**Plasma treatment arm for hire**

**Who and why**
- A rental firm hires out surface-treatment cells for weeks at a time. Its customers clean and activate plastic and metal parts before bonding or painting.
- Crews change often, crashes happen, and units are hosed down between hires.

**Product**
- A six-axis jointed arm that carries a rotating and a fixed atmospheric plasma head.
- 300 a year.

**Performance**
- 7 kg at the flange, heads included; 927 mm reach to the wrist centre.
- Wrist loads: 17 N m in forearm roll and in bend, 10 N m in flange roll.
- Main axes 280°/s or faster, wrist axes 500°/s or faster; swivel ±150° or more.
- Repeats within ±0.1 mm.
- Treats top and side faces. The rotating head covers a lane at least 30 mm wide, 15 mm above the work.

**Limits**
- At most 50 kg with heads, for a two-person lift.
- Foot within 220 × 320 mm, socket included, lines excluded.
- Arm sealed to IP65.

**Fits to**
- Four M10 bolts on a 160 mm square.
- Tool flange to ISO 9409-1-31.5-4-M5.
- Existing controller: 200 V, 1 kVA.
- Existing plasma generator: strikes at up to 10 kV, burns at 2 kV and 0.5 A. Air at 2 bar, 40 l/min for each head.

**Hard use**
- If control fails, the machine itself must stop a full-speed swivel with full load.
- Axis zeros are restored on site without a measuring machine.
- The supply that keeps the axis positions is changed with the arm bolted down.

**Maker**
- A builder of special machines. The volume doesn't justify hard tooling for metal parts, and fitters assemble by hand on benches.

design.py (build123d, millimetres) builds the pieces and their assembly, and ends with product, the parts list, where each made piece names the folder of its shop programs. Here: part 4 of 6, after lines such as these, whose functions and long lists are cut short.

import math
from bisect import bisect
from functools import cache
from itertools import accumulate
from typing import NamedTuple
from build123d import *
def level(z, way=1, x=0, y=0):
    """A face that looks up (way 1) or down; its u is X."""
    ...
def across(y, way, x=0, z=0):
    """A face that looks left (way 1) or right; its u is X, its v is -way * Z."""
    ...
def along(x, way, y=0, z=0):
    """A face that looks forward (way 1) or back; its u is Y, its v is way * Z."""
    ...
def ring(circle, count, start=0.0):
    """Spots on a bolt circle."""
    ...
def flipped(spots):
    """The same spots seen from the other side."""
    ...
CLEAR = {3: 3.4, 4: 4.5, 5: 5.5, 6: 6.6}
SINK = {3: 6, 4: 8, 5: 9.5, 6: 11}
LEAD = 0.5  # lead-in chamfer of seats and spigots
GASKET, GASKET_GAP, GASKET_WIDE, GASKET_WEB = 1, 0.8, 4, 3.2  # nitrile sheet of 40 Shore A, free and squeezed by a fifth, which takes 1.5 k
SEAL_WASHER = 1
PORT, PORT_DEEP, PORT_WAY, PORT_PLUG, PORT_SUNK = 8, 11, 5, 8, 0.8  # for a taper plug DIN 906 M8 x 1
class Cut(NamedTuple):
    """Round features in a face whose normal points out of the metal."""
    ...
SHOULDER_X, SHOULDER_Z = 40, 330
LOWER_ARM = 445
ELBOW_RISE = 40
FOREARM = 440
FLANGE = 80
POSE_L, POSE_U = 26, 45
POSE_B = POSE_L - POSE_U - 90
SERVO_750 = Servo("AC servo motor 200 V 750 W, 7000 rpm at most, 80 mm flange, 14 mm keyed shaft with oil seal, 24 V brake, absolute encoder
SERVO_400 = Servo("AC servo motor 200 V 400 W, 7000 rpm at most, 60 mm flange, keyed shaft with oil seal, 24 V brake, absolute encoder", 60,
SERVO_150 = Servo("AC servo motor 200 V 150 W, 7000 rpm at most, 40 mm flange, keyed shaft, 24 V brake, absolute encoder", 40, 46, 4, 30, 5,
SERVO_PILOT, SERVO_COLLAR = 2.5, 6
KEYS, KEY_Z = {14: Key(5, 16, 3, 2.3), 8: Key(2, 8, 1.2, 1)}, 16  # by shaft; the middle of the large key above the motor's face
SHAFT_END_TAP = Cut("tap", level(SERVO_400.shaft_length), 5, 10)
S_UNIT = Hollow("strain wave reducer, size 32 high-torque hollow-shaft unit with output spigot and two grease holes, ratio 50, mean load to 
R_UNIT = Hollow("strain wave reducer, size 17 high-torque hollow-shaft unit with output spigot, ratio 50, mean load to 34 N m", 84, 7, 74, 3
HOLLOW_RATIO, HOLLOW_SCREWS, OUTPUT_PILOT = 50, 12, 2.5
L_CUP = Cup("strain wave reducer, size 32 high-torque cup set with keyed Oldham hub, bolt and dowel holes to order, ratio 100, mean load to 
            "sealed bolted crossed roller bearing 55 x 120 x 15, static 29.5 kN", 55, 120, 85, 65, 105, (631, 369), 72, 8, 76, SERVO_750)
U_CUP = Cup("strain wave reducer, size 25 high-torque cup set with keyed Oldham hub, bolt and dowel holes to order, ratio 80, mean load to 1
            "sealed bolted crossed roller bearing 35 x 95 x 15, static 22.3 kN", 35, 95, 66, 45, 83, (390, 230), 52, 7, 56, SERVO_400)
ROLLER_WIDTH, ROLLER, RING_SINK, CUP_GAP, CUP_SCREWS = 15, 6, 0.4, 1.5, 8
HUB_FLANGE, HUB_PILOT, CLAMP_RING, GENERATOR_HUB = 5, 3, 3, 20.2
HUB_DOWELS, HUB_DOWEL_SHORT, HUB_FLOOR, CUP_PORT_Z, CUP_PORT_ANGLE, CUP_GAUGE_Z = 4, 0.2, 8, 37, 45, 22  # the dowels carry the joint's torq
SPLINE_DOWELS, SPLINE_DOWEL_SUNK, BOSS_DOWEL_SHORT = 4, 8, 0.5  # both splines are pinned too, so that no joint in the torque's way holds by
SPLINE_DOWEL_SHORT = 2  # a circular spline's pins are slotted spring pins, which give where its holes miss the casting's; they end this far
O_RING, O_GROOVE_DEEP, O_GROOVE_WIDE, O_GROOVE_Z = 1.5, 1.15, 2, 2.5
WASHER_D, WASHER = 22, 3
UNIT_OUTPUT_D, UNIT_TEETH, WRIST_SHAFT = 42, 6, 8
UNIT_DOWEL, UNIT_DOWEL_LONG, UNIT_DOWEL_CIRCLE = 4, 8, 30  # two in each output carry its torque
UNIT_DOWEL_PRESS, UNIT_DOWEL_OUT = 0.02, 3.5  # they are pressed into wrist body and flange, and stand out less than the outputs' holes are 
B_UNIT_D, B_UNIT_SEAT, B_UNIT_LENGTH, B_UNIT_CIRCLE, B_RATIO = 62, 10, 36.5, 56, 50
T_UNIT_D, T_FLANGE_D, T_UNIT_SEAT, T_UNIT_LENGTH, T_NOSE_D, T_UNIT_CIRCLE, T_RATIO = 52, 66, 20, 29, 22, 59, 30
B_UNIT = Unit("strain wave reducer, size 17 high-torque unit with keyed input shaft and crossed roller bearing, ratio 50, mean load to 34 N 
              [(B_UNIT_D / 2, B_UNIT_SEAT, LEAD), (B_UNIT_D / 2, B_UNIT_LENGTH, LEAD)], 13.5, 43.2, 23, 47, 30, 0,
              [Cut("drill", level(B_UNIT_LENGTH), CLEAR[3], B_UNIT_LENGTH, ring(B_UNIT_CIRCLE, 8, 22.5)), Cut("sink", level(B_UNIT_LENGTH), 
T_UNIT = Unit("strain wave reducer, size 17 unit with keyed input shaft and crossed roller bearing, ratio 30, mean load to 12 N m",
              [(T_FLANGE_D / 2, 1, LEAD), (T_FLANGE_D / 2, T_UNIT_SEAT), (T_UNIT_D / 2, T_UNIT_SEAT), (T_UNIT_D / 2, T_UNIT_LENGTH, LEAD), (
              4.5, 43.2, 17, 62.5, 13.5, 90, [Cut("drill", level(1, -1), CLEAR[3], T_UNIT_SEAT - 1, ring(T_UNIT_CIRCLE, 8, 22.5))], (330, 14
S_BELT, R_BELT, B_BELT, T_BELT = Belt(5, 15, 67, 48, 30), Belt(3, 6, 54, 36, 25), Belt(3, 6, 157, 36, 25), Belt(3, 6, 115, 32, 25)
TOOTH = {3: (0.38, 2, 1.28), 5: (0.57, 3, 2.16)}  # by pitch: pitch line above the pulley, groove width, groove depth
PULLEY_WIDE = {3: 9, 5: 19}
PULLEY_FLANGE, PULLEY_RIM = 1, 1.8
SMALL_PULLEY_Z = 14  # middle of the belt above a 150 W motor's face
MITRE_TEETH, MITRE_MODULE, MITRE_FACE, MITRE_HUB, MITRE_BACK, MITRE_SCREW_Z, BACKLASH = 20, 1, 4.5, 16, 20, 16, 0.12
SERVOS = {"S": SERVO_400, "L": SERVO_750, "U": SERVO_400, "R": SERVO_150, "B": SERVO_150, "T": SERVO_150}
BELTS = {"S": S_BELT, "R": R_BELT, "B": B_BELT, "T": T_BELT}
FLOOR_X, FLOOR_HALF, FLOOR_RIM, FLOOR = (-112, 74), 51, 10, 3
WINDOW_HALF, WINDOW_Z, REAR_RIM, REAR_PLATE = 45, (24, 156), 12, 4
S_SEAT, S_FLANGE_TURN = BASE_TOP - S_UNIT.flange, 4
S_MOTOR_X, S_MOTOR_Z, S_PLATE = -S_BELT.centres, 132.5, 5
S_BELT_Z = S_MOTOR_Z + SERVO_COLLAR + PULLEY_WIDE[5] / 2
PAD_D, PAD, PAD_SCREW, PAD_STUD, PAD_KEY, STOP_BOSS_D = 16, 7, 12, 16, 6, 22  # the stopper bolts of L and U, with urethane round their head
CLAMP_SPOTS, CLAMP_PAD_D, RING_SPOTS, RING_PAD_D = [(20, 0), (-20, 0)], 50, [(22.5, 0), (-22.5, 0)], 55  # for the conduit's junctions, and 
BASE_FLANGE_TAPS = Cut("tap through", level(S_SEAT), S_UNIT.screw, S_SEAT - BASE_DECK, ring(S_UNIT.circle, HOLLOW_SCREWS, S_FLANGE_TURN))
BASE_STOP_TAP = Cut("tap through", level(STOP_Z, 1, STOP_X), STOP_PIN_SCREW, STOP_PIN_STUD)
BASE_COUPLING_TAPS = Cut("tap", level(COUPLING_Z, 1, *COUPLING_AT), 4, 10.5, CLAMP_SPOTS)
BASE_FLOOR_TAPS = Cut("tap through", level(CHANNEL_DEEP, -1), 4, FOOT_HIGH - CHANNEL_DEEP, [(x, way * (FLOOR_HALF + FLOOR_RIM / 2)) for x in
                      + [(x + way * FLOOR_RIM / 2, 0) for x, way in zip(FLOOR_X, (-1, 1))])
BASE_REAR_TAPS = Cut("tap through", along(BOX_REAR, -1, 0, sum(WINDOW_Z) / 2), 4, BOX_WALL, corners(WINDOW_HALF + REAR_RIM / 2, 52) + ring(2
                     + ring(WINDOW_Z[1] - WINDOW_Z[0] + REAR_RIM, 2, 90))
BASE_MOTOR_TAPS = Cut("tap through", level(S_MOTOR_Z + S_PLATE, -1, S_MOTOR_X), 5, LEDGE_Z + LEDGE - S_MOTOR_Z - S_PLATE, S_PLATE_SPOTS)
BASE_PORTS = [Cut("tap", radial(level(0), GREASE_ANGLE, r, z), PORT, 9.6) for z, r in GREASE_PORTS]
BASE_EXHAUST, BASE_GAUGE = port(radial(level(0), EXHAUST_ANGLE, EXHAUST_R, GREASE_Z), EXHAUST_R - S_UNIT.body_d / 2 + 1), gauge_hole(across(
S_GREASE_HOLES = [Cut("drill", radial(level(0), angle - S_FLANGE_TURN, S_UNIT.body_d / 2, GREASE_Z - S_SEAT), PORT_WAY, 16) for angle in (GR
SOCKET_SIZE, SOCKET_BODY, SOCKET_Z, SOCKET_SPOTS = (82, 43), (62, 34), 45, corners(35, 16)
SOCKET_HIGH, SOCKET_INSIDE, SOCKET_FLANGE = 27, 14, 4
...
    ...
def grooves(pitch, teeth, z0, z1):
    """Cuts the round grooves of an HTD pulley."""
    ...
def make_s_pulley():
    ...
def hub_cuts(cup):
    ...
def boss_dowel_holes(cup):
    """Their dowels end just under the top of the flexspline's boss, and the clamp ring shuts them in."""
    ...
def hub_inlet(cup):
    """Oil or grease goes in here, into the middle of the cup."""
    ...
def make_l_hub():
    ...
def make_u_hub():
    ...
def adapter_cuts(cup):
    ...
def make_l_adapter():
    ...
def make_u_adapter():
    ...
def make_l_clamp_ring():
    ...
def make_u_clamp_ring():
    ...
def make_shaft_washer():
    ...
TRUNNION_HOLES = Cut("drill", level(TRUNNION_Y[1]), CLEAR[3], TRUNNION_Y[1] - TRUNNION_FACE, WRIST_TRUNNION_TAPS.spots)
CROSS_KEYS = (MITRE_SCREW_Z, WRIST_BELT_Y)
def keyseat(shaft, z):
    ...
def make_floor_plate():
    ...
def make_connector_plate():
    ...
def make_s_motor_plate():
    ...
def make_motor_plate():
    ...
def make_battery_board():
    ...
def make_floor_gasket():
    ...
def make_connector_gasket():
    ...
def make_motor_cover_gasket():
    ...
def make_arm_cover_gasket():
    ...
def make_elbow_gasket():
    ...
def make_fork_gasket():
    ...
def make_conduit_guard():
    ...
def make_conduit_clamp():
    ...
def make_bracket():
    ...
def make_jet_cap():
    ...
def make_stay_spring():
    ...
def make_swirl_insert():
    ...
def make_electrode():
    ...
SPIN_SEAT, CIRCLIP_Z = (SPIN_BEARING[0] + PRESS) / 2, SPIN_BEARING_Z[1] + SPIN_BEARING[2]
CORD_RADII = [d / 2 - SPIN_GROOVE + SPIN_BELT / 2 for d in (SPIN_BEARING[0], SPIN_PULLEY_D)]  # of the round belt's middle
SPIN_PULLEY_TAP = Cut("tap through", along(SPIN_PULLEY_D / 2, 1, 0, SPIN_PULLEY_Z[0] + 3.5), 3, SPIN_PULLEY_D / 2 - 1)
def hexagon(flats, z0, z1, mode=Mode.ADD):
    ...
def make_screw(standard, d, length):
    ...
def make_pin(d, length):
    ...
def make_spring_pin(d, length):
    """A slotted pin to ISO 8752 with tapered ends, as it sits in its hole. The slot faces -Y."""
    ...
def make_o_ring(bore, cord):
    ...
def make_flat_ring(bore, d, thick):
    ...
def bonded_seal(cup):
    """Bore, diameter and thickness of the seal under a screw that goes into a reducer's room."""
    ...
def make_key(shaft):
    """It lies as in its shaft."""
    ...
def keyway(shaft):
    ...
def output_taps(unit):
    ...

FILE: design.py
def input_taps(unit):
    return Cut("tap through", level(unit.input_z, -1), unit.input_screw, 1.5 * unit.input_screw, ring(unit.input_circle, 6))


def roller_track(r, z, size, gap=0.0):
    """The vee in which crossed rollers run, from below upward."""
    return [(r + gap, z - size), (r + gap + size, z), (r + gap, z + size)]


def make_hollow_housing(unit, *cuts):
    """The circular spline, the bearing's outer ring and the input cover in one."""
    top, r, cup = unit.output_z - OUTPUT_PILOT - 1, unit.output_d / 2, 0.36 * unit.body_d
    return turned([(unit.shaft_d / 2 + 0.1, -unit.depth), (unit.body_d / 2, -unit.depth, 0.8), (unit.body_d / 2, 0), (unit.flange_d / 2, 0, LEAD), (unit.flange_d / 2, unit.flange, LEAD), (unit.body_d / 2, unit.flange),
                   (unit.body_d / 2, top, 0.8), (r + 0.1, top), *roller_track(r, top - 6, 3, 0.1)[::-1], (r + 0.1, 2), (cup + 1, 2), (cup + 1, 16 - unit.depth), (cup + 0.1, 16 - unit.depth), (cup + 0.1, 6 - unit.depth), (unit.shaft_d / 2 + 0.1, 6 - unit.depth)],
                  Cut("drill", level(unit.flange), CLEAR[unit.screw], unit.flange, ring(unit.circle, HOLLOW_SCREWS)), *cuts)


def make_hollow_output(unit):
    """The bearing's inner ring with the flexspline."""
    r, cup, bore = unit.output_d / 2, 0.36 * unit.body_d, unit.shaft_d / 2 + 0.1
    return turned([(bore, unit.output_z), (r, unit.output_z, LEAD), *roller_track(r, unit.output_z - OUTPUT_PILOT - 7, 3)[::-1], (r, 2.5), (cup, 2.5), (cup, 6.5 - unit.depth), (cup - 1, 6.5 - unit.depth), (cup - 1, 2.5), (bore, 2.5)], output_taps(unit))


def make_hollow_input(unit):
    """The hollow shaft with the wave generator."""
    r, cam, step = unit.shaft_d / 2, 0.36 * unit.body_d - 1.1, -unit.depth - 0.4
    return turned([(unit.bore / 2, unit.input_z), (unit.input_d / 2, unit.input_z, 0.3), (unit.input_d / 2, step), (r, step), (r, 7.5 - unit.depth), (cam, 7.5 - unit.depth), (cam, 15 - unit.depth), (r, 15 - unit.depth),
                   (r, unit.output_z + 1, LEAD), (unit.bore / 2, unit.output_z + 1, LEAD)], input_taps(unit))


def make_circular_spline(cup):
    """The fine teeth are drawn as a smooth face."""
    return turned(tube_profile(cup.teeth_d + 0.1, cup.spline_d, cup.seat_z, cup.seat_z + cup.spline, LEAD), Cut("drill", level(cup.seat_z, -1), CLEAR[cup.screw], cup.spline, ring(cup.circle, CUP_SCREWS, 22.5)),
                  Cut("bore", level(cup.seat_z, -1), cup.screw, cup.spline, ring(cup.circle, SPLINE_DOWELS)))


def make_flexspline(cup):
    r, low, rim = cup.teeth_d / 2 - 0.1, cup.boss_z, cup.seat_z + cup.spline - 0.5
    return turned([(cup.boss_bore / 2, low), (cup.boss_d / 2, low), (cup.boss_d / 2, low + 0.5), (r - 0.4, low + 0.5, 3), (r - 0.4, cup.seat_z - 1), (r, cup.seat_z), (r, rim), (r - 1.2, rim), (r - 1.2, low + 1.3, 2.6),
                   (cup.boss_d / 2, low + 1.3), (cup.boss_d / 2, low + cup.boss), (cup.boss_bore / 2, low + cup.boss)],
                  Cut("drill", level(low + cup.boss), CLEAR[cup.boss_screw], cup.boss, cup.boss_screws), Cut("bore", level(low + cup.boss), cup.boss_screw, cup.boss, cup.boss_dowels))


def make_wave_generator(cup):
    """The oval cam in its thin ball bearing; the few tenths of the oval, and the Oldham ring between cam and hub, aren't drawn."""
    r, top, face = cup.teeth_d / 2 - 1.4, cup.motor_z - SERVO_COLLAR, cup.seat_z + cup.spline - 1
    balls, ball = 0.41 * cup.teeth_d, 0.07 * cup.teeth_d
    with BuildPart() as generator:
        revolve(half_section([(cup.servo.shaft / 2, top, 0.3), (cup.hub_d / 2, top, LEAD), (cup.hub_d / 2, face), (balls - 0.4 * ball, face), (balls - 0.4 * ball, face - 0.8 * ball), (balls + 0.4 * ball, face - 0.8 * ball), (balls + 0.4 * ball, face),
                              (r, face), (r, cup.seat_z + 1, LEAD), (cup.hub_d / 2, cup.seat_z + 1), (cup.hub_d / 2, top - GENERATOR_HUB), (cup.servo.shaft / 2, top - GENERATOR_HUB)]), Axis.Z)
        with Locations((0, 0, face - 0.6 * ball)):
            with PolarLocations(balls, 23):
                Sphere(ball / 2)
        keyway(cup.servo.shaft)
    return generator.part


def inner_ring_taps(cup):
    return Cut("tap through", level(0, -1), cup.screw, ROLLER_WIDTH, ring(cup.inner_circle, CUP_SCREWS))


def make_outer_ring(cup):
    holes = Cut("drill", level(0, -1), CLEAR[cup.screw], ROLLER_WIDTH, ring(cup.outer_circle, CUP_SCREWS))
    r = cup.rollers_d / 2
    return turned([(r + 0.1, ROLLER_WIDTH), *roller_track(r, ROLLER_WIDTH / 2, 0.7 * ROLLER, 0.1)[::-1], (r + 0.1, 0), (cup.bearing_d / 2, 0, 0.7), (cup.bearing_d / 2, ROLLER_WIDTH, 0.7)],
                  holes, holes._replace(kind="sink", d=SINK[cup.screw], depth=cup.screw + RING_SINK))


def make_inner_ring(cup):
    """The row of crossed rollers is drawn as one ridge on this ring."""
    r = cup.rollers_d / 2
    return turned([(cup.bearing_bore / 2, 0, 0.7), (r, 0), *roller_track(r, ROLLER_WIDTH / 2, 0.7 * ROLLER), (r, ROLLER_WIDTH), (cup.bearing_bore / 2, ROLLER_WIDTH, 0.7)], inner_ring_taps(cup))


def make_shaft_seal(shaft, d, wide, press=0):
    """Type A; its lip looks up, to what it holds in."""
    r, high = shaft / 2, (d + press - shaft) / 2
    case = [(0.93, 0), (1, 0.1), (1, 0.9), (0.93, 1), (0.76, 1), (0.72, 0.28)]
    lip = [(0.3, 0.28), (0.25, 0.42), (0.4, 0.62), (0.36, 0.88), (0.23, 0.95), (0, 0.72), (0.2, 0.28), (0.22, 0)]
    return turned([(r + a * high, b * wide) for a, b in case] + [(r + a * wide, b * wide) for a, b in lip])


def unit_taps(unit):
    return Cut("tap through", level(0, -1), 3, 6.5, ring(unit.output_circle, 6, 30))


def unit_dowels(unit):
    return Cut("ream", level(0, -1), UNIT_DOWEL, UNIT_DOWEL_LONG / 2, ring(UNIT_DOWEL_CIRCLE, 2, unit.dowel_angle))


def make_unit_housing(unit):
    r, teeth, bore = UNIT_OUTPUT_D / 2, unit.teeth_d / 2, WRIST_SHAFT / 2 + 0.05
    floor, end = unit.teeth_z + UNIT_TEETH + 0.5, unit.outside[-1][1]
    return turned([*unit.outside, (bore, end), (bore, floor), (teeth + 0.1, floor), (teeth + 0.1, unit.teeth_z), (teeth + 0.8, unit.teeth_z), (teeth + 0.8, unit.rollers_z + 4.5), (r + 0.1, unit.rollers_z + 4.5),
                   *roller_track(r, unit.rollers_z, 2.5, 0.1)[::-1], (r + 0.1, unit.outside[0][1])], *unit.holes)


def make_unit_output(unit):
    r, teeth, low, rim = UNIT_OUTPUT_D / 2, unit.teeth_d / 2, unit.rollers_z + 4, unit.teeth_z + UNIT_TEETH
    return turned([(0, FLANGE_PILOT + 0.5), (FLANGE_PILOT_D / 2, FLANGE_PILOT + 0.5), (FLANGE_PILOT_D / 2, 0, 0.3), (r, 0, LEAD), *roller_track(r, unit.rollers_z, 2.5), (r, low), (teeth - 3, low), (teeth - 3, low + 1), (teeth, low + 2),
                   (teeth, rim), (teeth - 0.8, rim), (teeth - 0.8, low + 2.5), (0, low + 2.5)], unit_taps(unit), unit_dowels(unit))

def make_unit_input(unit, key_at):
    cam, low, high = unit.teeth_d / 2 - 0.9, unit.teeth_z + 0.5, unit.teeth_z + UNIT_TEETH - 0.5
    with BuildPart() as shaft:
        revolve(half_section([(0, low), (cam, low), (cam, high), (WRIST_SHAFT / 2, high), (WRIST_SHAFT / 2, unit.shaft_end, LEAD), (0, unit.shaft_end)]), Axis.Z)
        keyseat(WRIST_SHAFT, key_at)
    return shaft.part


@cache
def make_ball_ring(size, outer, flange=None):
    """One ring of a ball bearing; the balls are drawn as a ridge on the inner one. A flange lies at z = 0."""
    bore, d, wide = size
    r, ball = (bore + d) / 4, (d - bore) / 8
    if not outer:
        return turned([(bore / 2, 0, 0.2), (r - 0.6 * ball, 0), (r - 0.6 * ball, wide / 2 - ball), (r + ball, wide / 2), (r - 0.6 * ball, wide / 2 + ball), (r - 0.6 * ball, wide), (bore / 2, wide, 0.2)])
    foot = [(flange[0] / 2, 0), (flange[0] / 2, flange[1]), (d / 2, flange[1])] if flange else [(d / 2, 0, 0.2)]
    return turned([(r + 0.6 * ball, wide), (r + 0.6 * ball, wide / 2 + 0.3 * ball), (r + ball + 0.05, wide / 2), (r + 0.6 * ball, wide / 2 - 0.3 * ball), (r + 0.6 * ball, 0), *foot, (d / 2, wide, 0.2)])


def belt_point(belt, s, h):
    """The point s along the loop, clockwise from the top of the driven pulley, and h outside the pitch line."""
    (r1, r2), a = belt.radii, belt.slant
    run, wrap = belt.centres * math.cos(a), r2 * (math.pi - 2 * a)
    if s < run:
        return (r1 + h) * math.sin(a) + s * math.cos(a), (r1 + h) * math.cos(a) - s * math.sin(a)
    if s < run + wrap:
        t = math.pi / 2 - a - (s - run) / r2
        return belt.centres + (r2 + h) * math.cos(t), (r2 + h) * math.sin(t)
    if s < 2 * run + wrap:
        s -= run + wrap
        return belt.centres + (r2 + h) * math.sin(a) - s * math.cos(a), -(r2 + h) * math.cos(a) - s * math.sin(a)
    t = a - math.pi / 2 - (s - 2 * run - wrap) / r1
    return (r1 + h) * math.cos(t), (r1 + h) * math.sin(t)


def loop(r1, r2, centres):
    """The line that runs round two pulleys."""
    a = math.asin((r1 - r2) / centres)
    (x1, y1), (x2, y2) = (r1 * math.sin(a), r1 * math.cos(a)), (centres + r2 * math.sin(a), r2 * math.cos(a))
    return Wire([Edge.make_line((x1, y1), (x2, y2)), Edge.make_three_point_arc((x2, y2), (centres + r2, 0), (x2, -y2)), Edge.make_line((x2, -y2), (x1, -y1)), Edge.make_three_point_arc((x1, -y1), (-r1, 0), (x1, y1))])


def make_belt(belt):
    land, wide, deep = TOOTH[belt.pitch]
    tooth = [(-0.45, 0), (-0.38, 0.55), (-0.15, 0.88), (0.15, 0.88), (0.38, 0.55), (0.45, 0)]
    inside = [belt_point(belt, (k + 0.5) * belt.pitch + u * wide, -land - v * deep) for k in range(belt.teeth) for u, v in tooth]
    with BuildPart() as band:
        extrude(Face(loop(*(r + 2 * land for r in belt.radii), belt.centres), [Wire.make_polygon(inside)]), amount=belt.width / 2, both=True)
    return band.part


def make_round_belt():
    middle = loop(*CORD_RADII, -SPIN_MOTOR_Y)
    with BuildPart() as cord:
        with BuildSketch(Plane(middle @ 0, z_dir=middle % 0)):
            Circle(SPIN_BELT / 2)
        sweep(path=middle)
    return cord.part


def pulley_tap(pitch, teeth, bore):
    r = pulley_r(pitch, teeth)
    return Cut("tap through", along(r, 1), 4 if bore > WRIST_SHAFT else 3, r - bore / 2 + 1)


@cache
def make_pulley(pitch, teeth, bore, flanged=True):
    """Keyed, without a hub; its set screw goes in through a groove and bears on the key."""
    r, half = pulley_r(pitch, teeth), PULLEY_WIDE[pitch] / 2
    face = half - PULLEY_FLANGE * flanged
    with BuildPart() as pulley:
        revolve(half_section(tube_profile(bore, 2 * r, -half, half)), Axis.Z)
        grooves(pitch, teeth, -face, face)
        if flanged:
            add([Pos(0, 0, z) * make_flat_ring(r, 2 * (r + PULLEY_RIM), PULLEY_FLANGE) for z in (-half, face)])
        machine(pulley_tap(pitch, teeth, bore))
        keyway(bore)
    return pulley.part


MITRE_TAP = Cut("tap through", along(MITRE_HUB / 2, 1, 0, MITRE_SCREW_Z), 3, MITRE_HUB / 2 - WRIST_SHAFT / 2 + 1)


def make_mitre_gear():
    """The apex of its pitch cone is the origin. A tooth gap is that of the spur gear on the back cone."""
    r, slope, pressure = MITRE_TEETH * MITRE_MODULE / 2, math.sqrt(0.5), math.radians(20)
    cone = r / slope
    toe, base = 1 - MITRE_FACE / cone, cone * math.cos(pressure)
    involute = lambda a: math.tan(a) - a
    flank = []
    for rise in (-1.25, -0.8, -0.4, 0, 0.4, 0.8, 1.3):
        reach = cone + rise * MITRE_MODULE
        turn = (math.pi * MITRE_MODULE / 2 + BACKLASH) / (2 * cone) - involute(pressure) + involute(math.acos(min(base / reach, 1)))
        out = reach * math.cos(turn) - cone
        flank.append(Vector(r + out * slope, reach * math.sin(turn), r - out * slope))
    outline = flank + [Vector(p.X, -p.Y, p.Z) for p in flank[::-1]]
    gap = Solid.make_loft([Wire.make_polygon([p * size for p in outline]) for size in (toe - 0.1, 1.1)], ruled=True)
    tip, heel = r + MITRE_MODULE * slope, r - MITRE_MODULE * slope
    with BuildPart() as gear:
        revolve(half_section([(WRIST_SHAFT / 2, CROSS_Y[0]), (2 * r * toe - CROSS_Y[0], CROSS_Y[0]), (tip * toe, heel * toe), (tip, heel), (MITRE_HUB / 2, 2 * r - MITRE_HUB / 2), (MITRE_HUB / 2, MITRE_BACK, 0.3), (WRIST_SHAFT / 2, MITRE_BACK, 0.3)]), Axis.Z)
        with PolarLocations(0, MITRE_TEETH):
            add(gap, mode=Mode.SUBTRACT)
        machine(MITRE_TAP)
        keyway(WRIST_SHAFT)
    return gear.part


def make_circlip():
    inner = CIRCLIP_GROOVE_D / 2
    with BuildPart() as clip:
        with BuildSketch():
            with Locations((0, 0.6)):
                Circle(CIRCLIP_D / 2 - 0.6)
            with Locations((0, -inner - 1.5)):
                RectangleRounded(12, 5, 1.5)
            Circle(inner, mode=Mode.SUBTRACT)
            Rectangle(4, CIRCLIP_D, align=(Align.CENTER, Align.MAX), mode=Mode.SUBTRACT)
            with Locations((4, -inner - 2), (-4, -inner - 2)):
                Circle(1, mode=Mode.SUBTRACT)
        extrude(amount=CIRCLIP)
    return clip.part


@cache
def make_gland(size):
    thread, flats, high, bore = size
    with BuildPart() as gland:
        revolve(half_section([(0, -GLAND_THREAD), (thread / 2, -GLAND_THREAD, LEAD), (thread / 2, 0), (0.46 * flats, 0), (0.46 * flats, high, 0.1 * flats), (0, high)]), Axis.Z)
        hexagon(flats, 0, 0.17 * high)
        hexagon(flats, 0.35 * high, 0.7 * high)
        Hole(bore / 2)
    return gland.part


def make_grease_plug():
    with BuildPart() as stopper:
        revolve(half_section([(0, -8), (4, -8, 0.7), (4, 0), (6, 0), (6, 3, LEAD), (0, 3)]), Axis.Z)
        hexagon(4, -1, 3, Mode.SUBTRACT)
    return stopper.part


def make_taper_plug():
    with BuildPart() as stopper:
        revolve(half_section([(0, -PORT_PLUG), (PORT / 2, -PORT_PLUG, 0.7), (PORT / 2, 0, 0.3), (0, 0)]), Axis.Z)
        hexagon(PORT / 2, -PORT_PLUG / 2, 0, Mode.SUBTRACT)
    return stopper.part


def make_stopper_bolt():
    with BuildPart() as bolt:
        revolve(half_section([(0, -PAD_STUD), (PAD_SCREW / 2, -PAD_STUD, 0.7), (PAD_SCREW / 2, 0), (PAD_D / 2, 0), (PAD_D / 2, PAD, 0.8), (0, PAD)]), Axis.Z)
        hexagon(PAD_KEY, PAD - 4, PAD, Mode.SUBTRACT)
    return bolt.part


def make_grommet():
    r, half = CLAMP_BORE / 2, CLAMP_WIDE / 2
    side = [(r, half), (r + GROMMET_LIP, half), (r + GROMMET_LIP, half + GROMMET_LIP, LEAD), (r - GROMMET_WALL, half + GROMMET_LIP, 1)]
    return turned(side + [(radius, -z, *rest) for radius, z, *rest in side[::-1]])


def make_contact():
    """A socket whose four jaws spring on to the electrode's pin; the core is crimped into its upper end."""
    grip, deep = (PIN_PLUG_D - CONTACT_GRIP) / 2, PIN_PLUG + 1
    with BuildPart() as contact:
        revolve(half_section([(grip, 0, 0.3), (PIN_D / 2, 0, 0.3), (PIN_D / 2, CONTACT_LONG, LEAD), (0, CONTACT_LONG), (0, deep), (grip, deep)]), Axis.Z)
        with PolarLocations(0, 2, angular_range=180):
            Box(2 * PIN_D, CONTACT_SLIT, 2 * PIN_PLUG, mode=Mode.SUBTRACT)
    return contact.part


def make_earth_lug():
    """A ring terminal on its toothed washer; the crimp barrel points along X."""
    with BuildPart() as lug:
        add(make_flat_ring(CLEAR[4], LUG_D, LUG))
        add(slab((LUG_D / 2 - 1, LUG_LONG / 2), (-2, 2), (LUG / 2, LUG)))
        add(spun(tube_profile(2.4, 4.4, LUG_LONG / 2 - 1, LUG_LONG), along(0, 1, 0, LUG + 1)))
    return lug.part


def standoff_tap(high):
    return Cut("tap through", level(high), 3, 5)


@cache
def make_standoff(high, stud):
    with BuildPart() as standoff:
        hexagon(5.5, 0, high)
        add(spun([(0, -stud), (1.5, -stud, 0.3), (1.5, 0), (0, 0)]))
        machine(standoff_tap(high))
    return standoff.part


SLOT_NUT_TAP = Cut("tap through", level(0), 6, NUT_THICK)


def make_slot_nut():
    with BuildPart() as nut:
        with BuildSketch(along(0, 1)):
            Polygon((-NUT_WIDE / 2, 0), (-NUT_WIDE / 2, -NUT_THICK / 2), (NUT_THICK / 2 - NUT_WIDE / 2, -NUT_THICK), (NUT_WIDE / 2 - NUT_THICK / 2, -NUT_THICK), (NUT_WIDE / 2, -NUT_THICK / 2), (NUT_WIDE / 2, 0), align=None)
        extrude(amount=NUT_LONG / 2, both=True)
        machine(SLOT_NUT_TAP)
    return nut.part


def eared_box(size, spots, screw, ears=EARS):
    """A case with two ears for screws."""
    with BuildPart() as case:
        with BuildSketch():
            RectangleRounded(*size[:2], 3)
        extrude(amount=size[2])
        chamfer(case.edges().group_by(Axis.Z)[-1], 1.5)
        with BuildSketch():
            SlotCenterToCenter(math.dist(*spots), 2 * screw + 2, rotation=90 * bool(spots[0][1]))
        extrude(amount=ears)
        machine(Cut("drill", level(ears), CLEAR[screw], ears, spots))
    return case.part


BANK_FACE = across(-BLOCK_SIZE[1] / 2 - BLOCK_BANK[0], -1)


def make_harness_block():
    """Keyed sockets in one case, each with its plug: five on top for the harness, and eight in a bank at the side for the motors."""
    with BuildPart() as block:
        add(eared_box(BLOCK_SIZE, BLOCK_SPOTS, 3))
        with BuildSketch(level(0, 1, 0, 1 - BLOCK_SIZE[1] / 2)):
            RectangleRounded(BLOCK_SIZE[0] + 1, BLOCK_BANK[0] + 1, 1, align=(Align.CENTER, Align.MAX))
        extrude(amount=BLOCK_BANK[1])
        with BuildSketch(level(BLOCK_SIZE[2])):
            with Locations(*BLOCK_INLETS):
                RectangleRounded(*BLOCK_PLUG, 2)
        extrude(amount=PLUG_OUT)
        with BuildSketch(BANK_FACE):
            for size, high in zip((BLOCK_PLUG[::-1], ENCODER_PLUG), BLOCK_TIERS):
                with Locations(*[(x, high) for x in BLOCK_OUTLETS.values()]):
                    RectangleRounded(*size, 2)
        extrude(amount=PLUG_OUT)
    return block.part


SADDLE_Z = (HARNESS - SADDLE_GRIP) / 2


def make_saddle():
    """It presses the harness down on the floor plate."""
    with BuildPart() as saddle:
        with BuildSketch(along(0, 1)):
            with Locations((0, SADDLE_Z)):
                Circle(HARNESS / 2 + SADDLE_WALL)
            Rectangle(HARNESS + 2 * SADDLE_WALL + 0.4, SADDLE_Z, align=(Align.CENTER, Align.MIN))
            Rectangle(math.dist(*SADDLE_SPOTS) + 8, EARS, align=(Align.CENTER, Align.MIN))
            with Locations((0, SADDLE_Z - HARNESS / 2 - SADDLE_GRIP / 2)):
                SlotOverall(2 * HARNESS, HARNESS, rotation=90, mode=Mode.SUBTRACT)
        extrude(amount=SADDLE_WIDE / 2, both=True)
        split(bisect_by=level(0))
        machine(Cut("drill", level(EARS), CLEAR[3], EARS, SADDLE_SPOTS))
    return saddle.part


def make_socket():
    """A hood's base with a keyed insert for power, brakes and encoders."""
    with BuildPart() as socket:
        with BuildSketch():
            RectangleRounded(*SOCKET_SIZE, 5)
        extrude(amount=SOCKET_FLANGE)
        with BuildSketch(level(-SOCKET_INSIDE)):
            RectangleRounded(*SOCKET_BODY, 3)
        extrude(amount=SOCKET_INSIDE + SOCKET_HIGH)
        with BuildSketch(level(SOCKET_HIGH)):
            RectangleRounded(SOCKET_BODY[0] - 5, SOCKET_BODY[1] - 5, 2)
            with Locations((SOCKET_BODY[0] / 2 - 4, 0)):
                Rectangle(4, 6, mode=Mode.SUBTRACT)
            with Locations((9, 0)):
                with GridLocations(5, 6, 6, 4):
                    Circle(0.8, mode=Mode.SUBTRACT)
            with Locations((-17, 0)):
                with GridLocations(10, 12, 2, 2):
                    Circle(1.5, mode=Mode.SUBTRACT)
        extrude(amount=-12, mode=Mode.SUBTRACT)
        machine(Cut("drill", level(SOCKET_FLANGE), CLEAR[4], SOCKET_FLANGE, SOCKET_SPOTS))
    return socket.part


def make_brush_holder():
    """Its sprung carbon earths the barrel."""
    with BuildPart() as holder:
        add(eared_box(BRUSH_HOLDER, HEAD_BRUSH_TAPS.spots, 3))
        add(slab((SPIN_SEAT - 0.05 - BRUSH_X, 0), (-BRUSH / 2, BRUSH / 2), (BRUSH_Z - BRUSH / 2, BRUSH_Z + BRUSH / 2)))
    return holder.part


SPIN_SHAFT_LONG = SPIN_POST + SPIN_PLATE - SPIN_PULLEY_Z[0]


def make_spin_motor():
    bore, air = SPIN_SHAFT / 2 + 0.03, SPIN_MOTOR_D / 4 + 0.5
    return turned([(0, -SPIN_MOTOR_LONG), (SPIN_MOTOR_D / 2, -SPIN_MOTOR_LONG, 1), (SPIN_MOTOR_D / 2, 0, LEAD), (SPIN_PILOT / 2, 0), (SPIN_PILOT / 2, 2), (bore, 2), (bore, -7), (air, -7), (air, 9 - SPIN_MOTOR_LONG),
                   (bore, 9 - SPIN_MOTOR_LONG), (bore, 4 - SPIN_MOTOR_LONG), (0, 4 - SPIN_MOTOR_LONG)], SPIN_MOTOR_TAPS)


def make_spin_rotor():
    r, core = SPIN_SHAFT / 2, SPIN_MOTOR_D / 4
    with BuildPart() as rotor:
        revolve(half_section([(0, 4.5 - SPIN_MOTOR_LONG), (r, 4.5 - SPIN_MOTOR_LONG), (r, 9.5 - SPIN_MOTOR_LONG), (core, 9.5 - SPIN_MOTOR_LONG), (core, -7.5), (r, -7.5), (r, SPIN_SHAFT_LONG, 0.3), (0, SPIN_SHAFT_LONG)]), Axis.Z)
        add(slab((r - SPIN_FLAT, 2 * r), (-r, r), (SPIN_SHAFT_LONG - 8, SPIN_SHAFT_LONG)), mode=Mode.SUBTRACT)
    return rotor.part


# ---------------------------------------------------------------- Where everything stands

ON_BASE = Rot(0, 0, -90)  # the turret too, which stands straight
ON_ARM = ON_BASE * Pos(SHOULDER_X, 0, SHOULDER_Z) * Rot(0, POSE_L, 0)
ON_ELBOW = ON_ARM * Pos(0, 0, LOWER_ARM) * Rot(0, -POSE_U, 0)
ON_FORE = ON_ELBOW * Pos(0, 0, ELBOW_RISE)
ON_WRIST = ON_FORE * Pos(FOREARM, 0, 0) * Rot(0, -POSE_B, 0)
ON_TOOL = ON_WRIST * Pos(FLANGE, 0, 0) * Rot(0, -90, 0)
ON_HEAD = ON_TOOL * Pos(0, SPIN_Y, HEAD_Z)
ON_ARM_COVER = ON_ARM * Pos(0, -GASKET_GAP, 0)
OVER = Rot(180, 0, 0)


def seats(frame, cut, lift=0):
    """The places on a link at which a cut has its holes."""
    return [frame * cut.at.location * Pos(*spot, lift) for spot in cut.spots]


def seat(frame, plane, lift=0):
    return frame * plane.location * Pos(0, 0, lift)


def between(frame, plane):
    """The place of a gasket on a face: it is drawn free, a tenth into that and into the cover."""
    return seat(frame, plane, (GASKET_GAP - GASKET) / 2)


def wheels(belt, at):
    """The middles of the driven pulley and of the motor's pulley."""
    return [at * Pos(x, 0, 0) * Rot(0, 0, turn) for x, turn in zip((0, belt.centres), belt.phases)]


FLOOR_AT = ON_BASE * Pos(0, 0, FLOOR_Z)
REAR_AT, ELBOW_COVER_AT = seat(ON_BASE, BASE_REAR_TAPS.at, GASKET_GAP), seat(ON_ELBOW, ELBOW_SEAM, GASKET_GAP)
BOARD_AT, SADDLE_ON_FLOOR = seat(REAR_AT, REAR_BOARD_TAPS.at, STANDOFF), seat(FLOOR_AT, FLOOR_SADDLE_TAPS.at)
BELT_AT = {"S": ON_BASE * Pos(0, 0, S_BELT_Z) * Rot(0, 0, 180), "R": seat(ON_ELBOW, Plane((R_MOTOR_X + SMALL_PULLEY_Z, 0, ELBOW_RISE), (0, 0, 1), (1, 0, 0))),
           "B": seat(ON_FORE, across(WRIST_BELT_Y, 1, FOREARM)) * Rot(0, 0, 180), "T": seat(ON_FORE, across(-WRIST_BELT_Y, -1, FOREARM)) * Rot(0, 0, 180)}
DRIVEN_AT, PULLEY_AT = ({axis: wheels(belt, BELT_AT[axis])[k] for axis, belt in BELTS.items()} for k in (0, 1))
PLATE_AT = {axis: BELT_AT[axis] * Pos(belt.centres, 0, S_MOTOR_Z - S_BELT_Z if axis == "S" else -SMALL_PULLEY_Z) for axis, belt in BELTS.items()}
CUPS = {"L": L_CUP, "U": U_CUP}
CUP_AT = {"L": seat(ON_BASE, L_AXIS), "U": seat(ON_ELBOW, U_AXIS)}
HUB_AT = {"L": seat(ON_ARM, across(L_BEARING_Y, 1)), "U": seat(ON_ARM, across(U_BEARING_Y, 1, 0, LOWER_ARM))}
ADAPTER_AT = {axis: CUP_AT[axis] * Pos(0, 0, cup.seat_z + cup.spline) for axis, cup in CUPS.items()}
CAM_AT = {"L": CUP_AT["L"] * Rot(0, 0, 180), "U": CUP_AT["U"] * Rot(0, 0, -90)}
MOTOR_AT = {"S": PLATE_AT["S"] * Rot(0, 0, -90), "R": PLATE_AT["R"] * Rot(0, 0, 90), "B": PLATE_AT["B"] * Rot(0, 0, 180), "T": PLATE_AT["T"], **{axis: CAM_AT[axis] * Pos(0, 0, cup.motor_z) * OVER for axis, cup in CUPS.items()}}
ROTOR_AT = {**MOTOR_AT, **{axis: PLATE_AT[axis] * Rot(0, 0, belt.phases[1]) for axis, belt in BELTS.items()}}
S_UNIT_AT, S_INPUT_AT = ON_BASE * Pos(0, 0, S_SEAT), DRIVEN_AT["S"] * Pos(0, 0, S_SEAT - S_BELT_Z)
TURRET_PLATE_AT = ON_BASE * Pos(0, 0, TURRET_PLATE_Z)
R_UNIT_AT, R_INPUT_AT = seat(ON_ELBOW, ELBOW_FLANGE_TAPS.at), DRIVEN_AT["R"] * Pos(0, 0, R_SEAT - R_MOTOR_X - SMALL_PULLEY_Z)
TUBE_AT = seat(ON_FORE, along(R_OUTPUT_X, 1))
B_UNIT_AT, B_OUTPUT_AT, B_INPUT_AT = seat(ON_FORE, across(B_OUTPUT_Y, 1, FOREARM)), seat(ON_WRIST, across(B_OUTPUT_Y, 1)), DRIVEN_AT["B"] * Pos(0, 0, B_OUTPUT_Y - WRIST_BELT_Y)
TRUNNION_AT, CROSS_AT = seat(ON_WRIST, across(0, -1)), DRIVEN_AT["T"] * Pos(0, 0, -WRIST_BELT_Y)
CROSS_BEARINGS_AT = [Pos(0, 0, TRUNNION_Y[0] - BEARING_FLANGE[1]), Pos(0, 0, TRUNNION_Y[1] + BEARING_FLANGE[1]) * OVER]
SUPPORT_AT = seat(ON_FORE, across(SUPPORT_Y, 1, FOREARM))
T_GEAR_AT = seat(ON_WRIST, along(0, 1)) * Rot(0, 0, 180 / MITRE_TEETH - T_BELT.phases[0] + POSE_B)  # a tooth of it stands in a gap of the cross shaft's gear
T_UNIT_AT, T_INPUT_AT = ON_TOOL * Pos(0, 0, FLANGE_THICK), T_GEAR_AT * Pos(0, 0, T_OUTPUT_X) * OVER
FLANGE_AT = T_UNIT_AT * OVER
GUARD_AT = seat(ON_ARM_COVER, GUARD_TOP_TAPS.at)
BRACKETS_AT = [ON_TOOL * Rot(0, 0, turn) * Pos(0, -POST / 2, TOOL_PLATE_Z[0]) * OVER for turn in (0, 180)]
CARRIER_AT = ON_TOOL * Pos(0, 0, CARRIER_TOP)
NUTS_AT = [seat(at, BRACKET_CUTS[1].at, SLOT_LIP) * OVER * Rot(0, 0, 90) for at in BRACKETS_AT] + [at * Rot(0, 0, 90) for at in seats(CARRIER_AT, CARRIER_SINKS, CARRIER_X[0] + POST / 2 - SLOT_LIP)]
CLAMPS_AT = [ON_TOOL * Pos(0, SPIN_Y, SPIN_CLAMP_Z) * OVER, ON_TOOL * Pos(0, FIXED_Y, FIXED_CLAMP_Z)]
JETS_AT = [ON_TOOL * Pos(0, SPIN_Y, SPIN_JET_Z), ON_TOOL * Pos(0, FIXED_Y, FIXED_JET_Z)]
SPIN_MOTOR_AT = ON_HEAD * Pos(0, SPIN_MOTOR_Y, SPIN_POST + SPIN_PLATE) * OVER
SPIN_PULLEY_AT = ON_HEAD * Pos(0, SPIN_MOTOR_Y, 0)
SENSOR_AT_HEAD = seat(ON_HEAD, HEAD_SENSOR_TAPS.at, STANDOFF)
GLANDS_AT = [seat(ON_BASE, TURRET_GLAND.at), *[seat(ON_ARM, tap.at) for tap in ARM_GLAND_TAPS], *seats(ELBOW_COVER_AT, ELBOW_COVER_GLAND)]
LEAD_GLAND_AT, HEAD_GLAND_AT = seats(ON_ELBOW, ELBOW_GLAND_TAPS)[0], seat(ON_HEAD, HEAD_LEAD_TAP.at)
BLOCK_AT = seat(ON_ELBOW, ELBOW_SEAM) * Pos(0, ELBOW_BLOCK_V, 0)
JUNCTIONS_AT = [seat(ON_BASE, BASE_COUPLING_TAPS.at), seat(ON_FORE, FORK_SPLITTER_TAPS.at)]
RINGS_AT = [GUARD_AT * Pos(0, 0, GUARD), seat(ON_ELBOW, ELBOW_CLAMP_TAPS.at)]
GROMMETS_AT = [seat(at, across(0, 1, 0, CLAMP_Z)) for at in RINGS_AT]
LUGS_AT = [*seats(REAR_AT, REAR_EARTH_TAP), seat(ON_TOOL, TOOL_EARTH_TAP.at) * Rot(0, 0, 180), *[seat(at, tap.at) * Rot(0, 0, -90) for at, tap in zip(CLAMPS_AT, (HEAD_EARTH_TAP, JET_EARTH_TAP))]]
WRIST_KEYS_AT = [*[ROTOR_AT[axis] * Pos(0, 0, SMALL_PULLEY_Z) for axis in "RBT"], DRIVEN_AT["B"], *[CROSS_AT * Pos(0, 0, z) for z in CROSS_KEYS], T_GEAR_AT * Pos(0, 0, MITRE_SCREW_Z)]
PLUGS_AT = [seat(frame, tap.at, -PORT_SUNK) for frame, tap in (
    (ON_BASE, BASE_EXHAUST[0]), (ON_BASE, L_SIDE_CUTS[0]), (ON_BASE, TURRET_PORT[0]), *[(HUB_AT[axis], hub_inlet(cup)) for axis, cup in CUPS.items()], (ON_ELBOW, U_SIDE_CUTS[0]), (ON_ELBOW, BELT_PORT[0]), (ON_WRIST, WRIST_PORT[0]))]
HUB_DOWEL = {axis: (cup.screw + 1, 2 * cup.screw + 4) for axis, cup in CUPS.items()}
HUB_DOWELS_AT = {axis: seats(HUB_AT[axis], hub_cuts(cup)[2], -HUB_DOWEL_SHORT - HUB_DOWEL[axis][1]) for axis, cup in CUPS.items()}
BOSS_DOWEL = {axis: (cup.boss_screw, 2 * cup.boss) for axis, cup in CUPS.items()}
BOSS_DOWELS_AT = {axis: seats(HUB_AT[axis], boss_dowel_holes(cup), -boss_dowel_holes(cup).depth) for axis, cup in CUPS.items()}
SPLINE_DOWEL = {axis: (cup.screw, SPLINE_DOWEL_SUNK + cup.spline - SPLINE_DOWEL_SHORT) for axis, cup in CUPS.items()}
SPLINE_DOWELS_AT = {axis: [at * Rot(0, 0, 360 * k / SPLINE_DOWELS) for k, at in enumerate(seats(frame, cuts["spline dowels"], -SPLINE_DOWEL_SUNK))]  # each slot lies in the line of the load
                    for axis, frame, cuts in (("L", ON_BASE, L_CUTS), ("U", ON_ELBOW, U_CUTS))}
UNIT_DOWELS_AT = [at for frame, unit in ((B_OUTPUT_AT, B_UNIT), (T_UNIT_AT, T_UNIT)) for at in seats(frame, unit_dowels(unit), -UNIT_DOWEL_OUT)]
HEAD_DOWELS_AT = [at for frame, cut in ((CLAMPS_AT[0], HEAD_CLAMP_DOWELS), (ON_HEAD, HEAD_PLATE_DOWELS)) for at in seats(frame, cut, -cut.depth)]
SEAL_WASHERS_AT = {axis: seats(ADAPTER_AT[axis], adapter_cuts(cup)[1]) for axis, cup in CUPS.items()}


class Screws(NamedTuple):
    """The screws of one joint: what they are, the body that carries them, and where their heads bear."""

    standard: str
    d: float
    length: float
    body: str
    places: list

    @property
    def name(self):
        return f"{self.standard} M{self.d}x{self.length}"


def cap(length, body, frame, taps, grip, standard="ISO4762"):
    return Screws(standard, taps.d, length, body, seats(frame, taps, grip))


def button(length, body, frame, taps, grip):
    return cap(length, body, frame, taps, grip, "ISO7380")


def grub(length, body, frame, tap, bears):
    """A set screw whose tip bears at this radius."""
    return cap(length, body, frame, tap, bears + length - tap.at.origin.X, "ISO4026")


ON_KEY = {shaft: shaft / 2 - key.sunk + key.side for shaft, key in KEYS.items()}
SCREWS = {
    "S flange screw": cap(20, "base", ON_BASE, BASE_FLANGE_TAPS, S_UNIT.flange),
    "S pulley screw": cap(12, "S input", S_INPUT_AT, input_taps(S_UNIT), S_PULLEY_WEB),

    "S motor screw": cap(12, "base", PLATE_AT["S"], S_PLATE_TAPS, SERVO_400.flange),
    "S plate screw": cap(16, "base", ON_BASE, BASE_MOTOR_TAPS, S_PLATE),
    "S set screw": grub(8, "S rotor", PULLEY_AT["S"], pulley_tap(S_BELT.pitch, S_BELT.driver, SERVO_400.shaft), ON_KEY[SERVO_400.shaft]),
    "Board screw": cap(6, "base", REAR_AT, REAR_BOARD_TAPS, STANDOFF + BOARD),
    "Saddle screw": cap(5, "base", FLOOR_AT, FLOOR_SADDLE_TAPS, EARS),
    "Floor screw": button(10, "base", ON_BASE, BASE_FLOOR_TAPS, GASKET_GAP + FLOOR),
    "Socket screw": button(8, "base", REAR_AT, REAR_SOCKET_TAPS, SOCKET_FLANGE),
    "Battery screw": cap(6, "base", REAR_AT, REAR_BATTERY_TAPS, EARS),
    "Earth screw": button(6, "base", REAR_AT, REAR_EARTH_TAP, LUG),
    "Connector plate screw": button(12, "base", ON_BASE, BASE_REAR_TAPS, GASKET_GAP + REAR_PLATE),
    "Base junction screw": cap(12, "base", ON_BASE, BASE_COUPLING_TAPS, JUNCTION_EARS),
    "Turret plate screw": cap(18, "turret", S_UNIT_AT, output_taps(S_UNIT), TURRET_PLATE),
    "Turret screw": cap(20, "turret", TURRET_PLATE_AT, TURRET_PLATE_TAPS, TURRET_SCREW_Z - TURRET_SEAT),
    "L bearing screw": cap(20, "turret", ON_BASE, L_CUTS["bearing taps"], ROLLER_WIDTH - L_CUP.screw - RING_SINK),
    "L flexspline screw": cap(20, "lower arm", HUB_AT["L"], hub_cuts(L_CUP)[0], L_CUP.boss + CLAMP_RING),
    "L motor screw": cap(16, "turret", ADAPTER_AT["L"], adapter_cuts(L_CUP)[0], SERVO_750.flange),
    "L shaft screw": cap(12, "L rotor", MOTOR_AT["L"], SHAFT_END_TAP, SERVO_COLLAR + GENERATOR_HUB + WASHER - SERVO_750.shaft_length),
    "L adapter screw": cap(35, "turret", ON_BASE, L_CUTS["spline taps"], L_CUP.spline + L_CUP.adapter + SEAL_WASHER),
    "Motor cover screw": cap(12, "turret", ON_BASE, TURRET_COVER_TAPS._replace(spots=flipped(MOTOR_COVER_SPOTS)), GASKET_GAP + MOTOR_COVER_SEAT),
    "L arm screw": cap(25, "lower arm", HUB_AT["L"], inner_ring_taps(L_CUP), HUB_FLANGE + L_WEB),
    "U arm screw": cap(25, "lower arm", HUB_AT["U"], inner_ring_taps(U_CUP), HUB_FLANGE + U_WEB),
    "Arm cover screw": cap(12, "lower arm", ON_ARM, ARM_COVER_TAPS, GASKET_GAP + COVER_SEAT),
    "Guard screw": cap(10, "lower arm", ON_ARM_COVER, GUARD_LOW_TAP, GUARD),
    "Arm ring screw": cap(16, "lower arm", ON_ARM_COVER, GUARD_TOP_TAPS, GUARD + CLAMP_FOOT),
    "U bearing screw": cap(20, "elbow", ON_ELBOW, U_CUTS["bearing taps"], ROLLER_WIDTH - U_CUP.screw - RING_SINK),
    "U flexspline screw": cap(16, "lower arm", HUB_AT["U"], hub_cuts(U_CUP)[0], U_CUP.boss + CLAMP_RING),
    "U motor screw": cap(16, "elbow", ADAPTER_AT["U"], adapter_cuts(U_CUP)[0], SERVO_400.flange),
    "U shaft screw": cap(12, "U rotor", MOTOR_AT["U"], SHAFT_END_TAP, SERVO_COLLAR + GENERATOR_HUB + WASHER - SERVO_400.shaft_length),
    "U adapter screw": cap(30, "elbow", ON_ELBOW, U_CUTS["spline taps"], U_CUP.spline + U_CUP.adapter + SEAL_WASHER),
    "R flange screw": cap(14, "elbow", ON_ELBOW, ELBOW_FLANGE_TAPS, R_UNIT.flange),
    "R pulley screw": cap(16, "R input", R_INPUT_AT, input_taps(R_UNIT), R_PULLEY_LONG),
    "R motor screw": cap(10, "elbow", PLATE_AT["R"], MOTOR_PLATE_TAPS, SERVO_150.flange),
    "R plate screw": cap(12, "elbow", ON_ELBOW, ELBOW_MOTOR_TAPS, MOTOR_PLATE),
    "Elbow block screw": cap(8, "elbow", ON_ELBOW, ELBOW_BLOCK_TAPS, EARS),
    "Elbow cover screw": cap(20, "elbow", ON_ELBOW, ELBOW_COVER_TAPS, GASKET_GAP + ELBOW_COVER_SEAT),
    "Elbow ring screw": cap(12, "elbow", ON_ELBOW, ELBOW_CLAMP_TAPS, CLAMP_FOOT),
    "Tube screw": cap(12, "forearm", R_UNIT_AT, output_taps(R_UNIT), TUBE_WEB),
    "Grease screw": cap(4, "forearm", TUBE_AT, TUBE_GREASE_TAP, 0),
    "Fork screw": cap(20, "forearm", TUBE_AT, TUBE_TAPS, FORK_FLANGE),
    "Blanking screw": button(6, "forearm", ON_FORE, FORK_TOP_TAPS, 0),
    "Hatch screw": button(8, "forearm", ON_FORE, FORK_HATCH_TAPS, GASKET_GAP + HATCH_THICK),
    "B reducer screw": cap(30, "forearm", ON_FORE, B_UNIT_TAPS, B_UNIT_LENGTH - B_UNIT_SEAT - B_UNIT.holes[1].depth),
    "B output screw": cap(10, "wrist", B_OUTPUT_AT, unit_taps(B_UNIT), WRIST_WEB),
    **{f"{axis} motor screw": cap(10, "forearm", PLATE_AT[axis], MOTOR_PLATE_TAPS, SERVO_150.flange) for axis in "BT"},
    **{f"{axis} plate screw": cap(10, "forearm", ON_FORE, FORK_MOTOR_TAPS[way], MOTOR_PLATE) for axis, way in (("B", 1), ("T", -1))},
    **{f"{axis} set screw": grub(5, f"{axis} rotor", PULLEY_AT[axis], pulley_tap(3, BELTS[axis].driver, WRIST_SHAFT), ON_KEY[WRIST_SHAFT]) for axis in "RBT"},
    **{f"{axis} pulley set screw": grub(5, body, DRIVEN_AT[axis], pulley_tap(3, BELTS[axis].driven, WRIST_SHAFT), ON_KEY[WRIST_SHAFT]) for axis, body in (("B", "B input"), ("T", "cross shaft"))},
    "Cross gear set screw": grub(3, "cross shaft", CROSS_AT, MITRE_TAP, ON_KEY[WRIST_SHAFT]),
    "T gear set screw": grub(3, "T input", T_GEAR_AT, MITRE_TAP, ON_KEY[WRIST_SHAFT]),
    "T reducer screw": cap(25, "wrist", ON_WRIST, WRIST_UNIT_TAPS, T_UNIT_SEAT - 1),
    "Trunnion screw": cap(20, "wrist", ON_WRIST, WRIST_TRUNNION_TAPS, TRUNNION_HOLES.depth),
    "Left cover screw": cap(12, "forearm", ON_FORE, FORK_COVER_TAPS[1], GASKET_GAP + COVER_SEAT),
    "Right cover screw": cap(12, "forearm", ON_FORE, FORK_COVER_TAPS[-1], GASKET_GAP + COVER_SEAT),
    "Fork junction screw": cap(10, "forearm", ON_FORE, FORK_SPLITTER_TAPS, JUNCTION_EARS),
    "Flange screw": button(8, "flange", T_UNIT_AT, unit_taps(T_UNIT), FLANGE_THICK - ISO_RECESS - FLANGE_SINKS.depth),
    "Tool plate screw": cap(12, "flange", FLANGE_AT, FLANGE_TAPS, -TOOL_PLATE_Z[0] - TOOL_PLATE_CUTS[3].depth),
    "Tool earth screw": button(8, "flange", ON_TOOL, TOOL_EARTH_TAP, LUG),
    "Head earth screw": button(6, "flange", CLAMPS_AT[0], HEAD_EARTH_TAP, LUG),
    "Jet earth screw": button(6, "flange", CLAMPS_AT[1], JET_EARTH_TAP, LUG),
    "Bracket screw": cap(16, "flange", ON_TOOL, TOOL_PLATE_TAPS, BRACKET_WALL),
    "Left post screw": cap(12, "flange", NUTS_AT[1], SLOT_NUT_TAP, SLOT_LIP + BRACKET_WALL),
    "Right post screw": cap(12, "flange", NUTS_AT[0], SLOT_NUT_TAP, SLOT_LIP + BRACKET_WALL),
    "Carrier screw": cap(16, "flange", CARRIER_AT, CARRIER_SINKS._replace(d=SLOT_NUT_TAP.d), -CARRIER_SINKS.depth),
    "Wall screw": cap(16, "flange", CARRIER_AT, CARRIER_TAPS[-1], HEAD_WALL),
    "Link screw": cap(16, "flange", CARRIER_AT, CARRIER_TAPS[1], LINK),
    "Head clamp screw": cap(10, "flange", CLAMPS_AT[0], HEAD_CLAMP_TAPS, HEAD_WALL - WALL_SINKS.depth),
    "Link clamp screw": cap(8, "flange", CLAMPS_AT[1], JET_CLAMP_TAPS, LINK - LINK_CUTS[1].depth),
    "Head pinch screw": cap(20, "flange", CLAMPS_AT[0], HEAD_CLAMP_PINCH, JET_CLAMP_LUG + JET_CLAMP_SLIT / 2),
    "Link pinch screw": cap(20, "flange", CLAMPS_AT[1], JET_CLAMP_PINCH, JET_CLAMP_LUG + JET_CLAMP_SLIT / 2),
    "Head plate screw": cap(16, "flange", ON_HEAD, WALL_FOOT_TAPS, HEAD_PLATE - HEAD_PLATE_CUTS[6].depth),
    "Spindle screw": cap(16, "flange", ON_HEAD, COLLAR_TAPS, -HEAD_PLATE_CUTS[3].depth),
    "Spin motor screw": cap(6, "flange", SPIN_MOTOR_AT, SPIN_MOTOR_TAPS, SPIN_PLATE),
    "Spin plate screw": cap(6, "flange", ON_HEAD, HEAD_POST_TAPS, SPIN_POST + SPIN_PLATE),
    "Spin set screw": grub(5, "spin rotor", SPIN_PULLEY_AT, SPIN_PULLEY_TAP, SPIN_SHAFT / 2 - SPIN_FLAT),
    "Brush screw": cap(8, "flange", ON_HEAD, HEAD_BRUSH_TAPS, EARS),
    "Sensor screw": cap(6, "flange", ON_HEAD, HEAD_SENSOR_TAPS, STANDOFF + BOARD),
    "Gland plate screw": cap(10, "flange", ON_HEAD, WALL_GLAND_TAPS, GLAND_PLATE - ROOF_SINK),
    "Roof screw": cap(10, "flange", ON_HEAD, WALL_TOP_TAPS, GLAND_PLATE - ROOF_SINK),
    "Head cover screw": cap(16, "flange", ON_HEAD, HEAD_COVER_TAPS, HEAD_PLATE - HEAD_PLATE_CUTS[4].depth),
}


def fitted(name):
    screws = SCREWS[name]
    return [at * make_screw(screws.standard, screws.d, screws.length) for at in screws.places]


if __name__ == "__main__":
    fork_cover, motor_plate, shaft_washer, conduit_clamp, mitre_gear = make_fork_cover(), make_motor_plate(), make_shaft_washer(), make_conduit_clamp(), make_mitre_gear()
    bracket, slot_nut, stopper_bolt, grease_plug, taper_plug = make_bracket(), make_slot_nut(), make_stopper_bolt(), make_grease_plug(), make_taper_plug()
    fork_gasket, grommet, contact, earth_lug = make_fork_gasket(), make_grommet(), make_contact(), make_earth_lug()
    jet_cap, stay_spring, swirl_insert, electrode = make_jet_cap(), make_stay_spring(), make_swirl_insert(), make_electrode()
    liner, stay = turned(tube_profile(LINER_BORE, LINER_D, 0, LINER_LONG)), turned(tube_profile(STAY_BORE, STAY_D, 0, STAY_LONG, 0.1))
    junction = eared_box(COUPLING_SIZE, CLAMP_SPOTS, 4, JUNCTION_EARS)

    assembly = Compound(children=[
        # Base and S axis
        ON_BASE * make_base(),  # Base-1
        S_UNIT_AT * Rot(0, 0, S_FLANGE_TURN) * make_hollow_housing(S_UNIT, *S_GREASE_HOLES),  # S reducer housing-1
        S_UNIT_AT * make_hollow_output(S_UNIT),  # S reducer output-1
        S_INPUT_AT * make_hollow_input(S_UNIT),  # S reducer input-1
        S_INPUT_AT * Pos(0, 0, S_UNIT.input_z) * make_s_pulley(),  # S pulley-1
        BELT_AT["S"] * make_belt(S_BELT),  # S belt-1
        PULLEY_AT["S"] * make_pulley(S_BELT.pitch, S_BELT.driver, SERVO_400.shaft),  # S motor pulley-1
        PLATE_AT["S"] * make_s_motor_plate(),  # S motor plate-1
        *[ROTOR_AT[axis] * Pos(0, 0, KEY_Z) * make_key(SERVOS[axis].shaft) for axis in "SLU"],  # Key
        FLOOR_AT * make_floor_plate(),  # Floor plate-1
        between(ON_BASE, BASE_FLOOR_TAPS.at) * make_floor_gasket(),  # Floor gasket-1
        *[at * make_standoff(STANDOFF, STUD) for at in seats(REAR_AT, REAR_BOARD_TAPS) + seats(ON_HEAD, HEAD_SENSOR_TAPS)],  # Standoff
        BOARD_AT * make_battery_board(),  # Battery board-1
        SADDLE_ON_FLOOR * make_saddle(),  # Harness saddle-1
        REAR_AT * make_connector_plate(),  # Connector plate-1
        between(ON_BASE, BASE_REAR_TAPS.at) * make_connector_gasket(),  # Connector gasket-1
        *[at * earth_lug for at in LUGS_AT],  # Earth lug
        seat(REAR_AT, REAR_SOCKET_TAPS.at) * make_socket(),  # Socket-1
        seat(REAR_AT, REAR_BATTERY_TAPS.at) * eared_box(BATTERY_SIZE, BATTERY_SPOTS, 3),  # Battery-1
        *[seat(ON_BASE, port.at, SEAL_WASHER) * grease_plug for port in BASE_PORTS],  # Port plug
        *[seat(ON_BASE, port.at) * make_flat_ring(port.d + 0.2, port.d + 4, SEAL_WASHER) for port in BASE_PORTS],  # Copper ring
        *[at * taper_plug for at in PLUGS_AT],  # Taper plug

        seat(ON_BASE, BASE_STOP_TAP.at) * make_stop_pin(),  # Stop pin-1
        *[at * stopper_bolt for at in seats(ON_ARM, ARM_STOP_TAPS) + seats(ON_BASE, TURRET_STOP_TAPS)],  # Stopper bolt
        # Turret and L axis
        TURRET_PLATE_AT * make_turret_plate(),  # Turret plate-1
        TURRET_PLATE_AT * Pos(0, 0, TURRET_PLATE) * make_s_sleeve(),  # S sleeve-1
        ON_BASE * Pos(*TURRET_DOWEL[0], TURRET_SEAT - 8) * make_pin(6, 16),  # Turret dowel-1
        ON_BASE * make_turret(),  # Turret-1
        CUP_AT["L"] * make_outer_ring(L_CUP),  # L bearing outer ring-1
        HUB_AT["L"] * make_inner_ring(L_CUP),  # L bearing inner ring-1
        CUP_AT["L"] * Pos(0, 0, ROLLER_WIDTH + CUP_GAP) * make_shaft_seal(L_CUP.bearing_bore, L_CUP.seal_d, L_CUP.seal),  # L seal-1
        HUB_AT["L"] * make_l_hub(),  # L hub-1
        *[at * make_pin(*HUB_DOWEL["L"]) for at in HUB_DOWELS_AT["L"]],  # L dowel
        *[at * make_pin(*BOSS_DOWEL["L"]) for at in BOSS_DOWELS_AT["L"]],  # L flexspline dowel
        *[at * make_spring_pin(*SPLINE_DOWEL["L"]) for at in SPLINE_DOWELS_AT["L"]],  # L spline dowel
        CUP_AT["L"] * make_circular_spline(L_CUP),  # L circular spline-1
        HUB_AT["L"] * make_flexspline(L_CUP),  # L flexspline-1
        CAM_AT["L"] * make_wave_generator(L_CUP),  # L wave generator-1
        HUB_AT["L"] * Pos(0, 0, L_CUP.boss_z + L_CUP.boss) * make_l_clamp_ring(),  # L clamp ring-1
        ADAPTER_AT["L"] * make_l_adapter(),  # L adapter-1
        ADAPTER_AT["L"] * Pos(0, 0, O_GROOVE_Z + O_GROOVE_WIDE / 2) * make_o_ring(L_CUP.spline_d - 2 * O_GROOVE_DEEP, O_RING),  # L O-ring-1
        *[at * make_flat_ring(*bonded_seal(L_CUP)) for at in SEAL_WASHERS_AT["L"]],  # L bonded seal
        *[MOTOR_AT[axis] * Pos(0, 0, SERVO_COLLAR + GENERATOR_HUB) * shaft_washer for axis in CUPS],  # Shaft washer
        seat(ON_BASE, MOTOR_PAD, GASKET_GAP) * make_shoulder_motor_cover(),  # Shoulder motor cover-1
        between(ON_BASE, MOTOR_PAD) * make_motor_cover_gasket(),  # Motor cover gasket-1
        # Lower arm
        ON_ARM * make_lower_arm(),  # Lower arm-1
        ON_ARM_COVER * make_lower_arm_cover(),  # Lower arm cover-1
        between(ON_ARM, ARM_COVER_TAPS.at) * make_arm_cover_gasket(),  # Arm cover gasket-1
        GUARD_AT * make_conduit_guard(),  # Conduit guard-1
        # Elbow with U and R axes
        ON_ELBOW * make_elbow_housing(),  # Elbow housing-1
        ELBOW_COVER_AT * make_elbow_cover(),  # Elbow cover-1
        between(ON_ELBOW, ELBOW_SEAM) * make_elbow_gasket(),  # Elbow gasket-1
        BLOCK_AT * make_harness_block(),  # Harness block-1
        CUP_AT["U"] * make_outer_ring(U_CUP),  # U bearing outer ring-1
        HUB_AT["U"] * make_inner_ring(U_CUP),  # U bearing inner ring-1
        CUP_AT["U"] * Pos(0, 0, ROLLER_WIDTH + CUP_GAP) * make_shaft_seal(U_CUP.bearing_bore, U_CUP.seal_d, U_CUP.seal),  # U seal-1
        HUB_AT["U"] * make_u_hub(),  # U hub-1
        *[at * make_pin(*HUB_DOWEL["U"]) for at in HUB_DOWELS_AT["U"]],  # U dowel
        *[at * make_pin(*BOSS_DOWEL["U"]) for at in BOSS_DOWELS_AT["U"]],  # U flexspline dowel
        *[at * make_spring_pin(*SPLINE_DOWEL["U"]) for at in SPLINE_DOWELS_AT["U"]],  # U spline dowel
        CUP_AT["U"] * make_circular_spline(U_CUP),  # U circular spline-1
        HUB_AT["U"] * make_flexspline(U_CUP),  # U flexspline-1
        CAM_AT["U"] * make_wave_generator(U_CUP),  # U wave generator-1
        HUB_AT["U"] * Pos(0, 0, U_CUP.boss_z + U_CUP.boss) * make_u_clamp_ring(),  # U clamp ring-1
        ADAPTER_AT["U"] * make_u_adapter(),  # U adapter-1
        ADAPTER_AT["U"] * Pos(0, 0, O_GROOVE_Z + O_GROOVE_WIDE / 2) * make_o_ring(U_CUP.spline_d - 2 * O_GROOVE_DEEP, O_RING),  # U O-ring-1
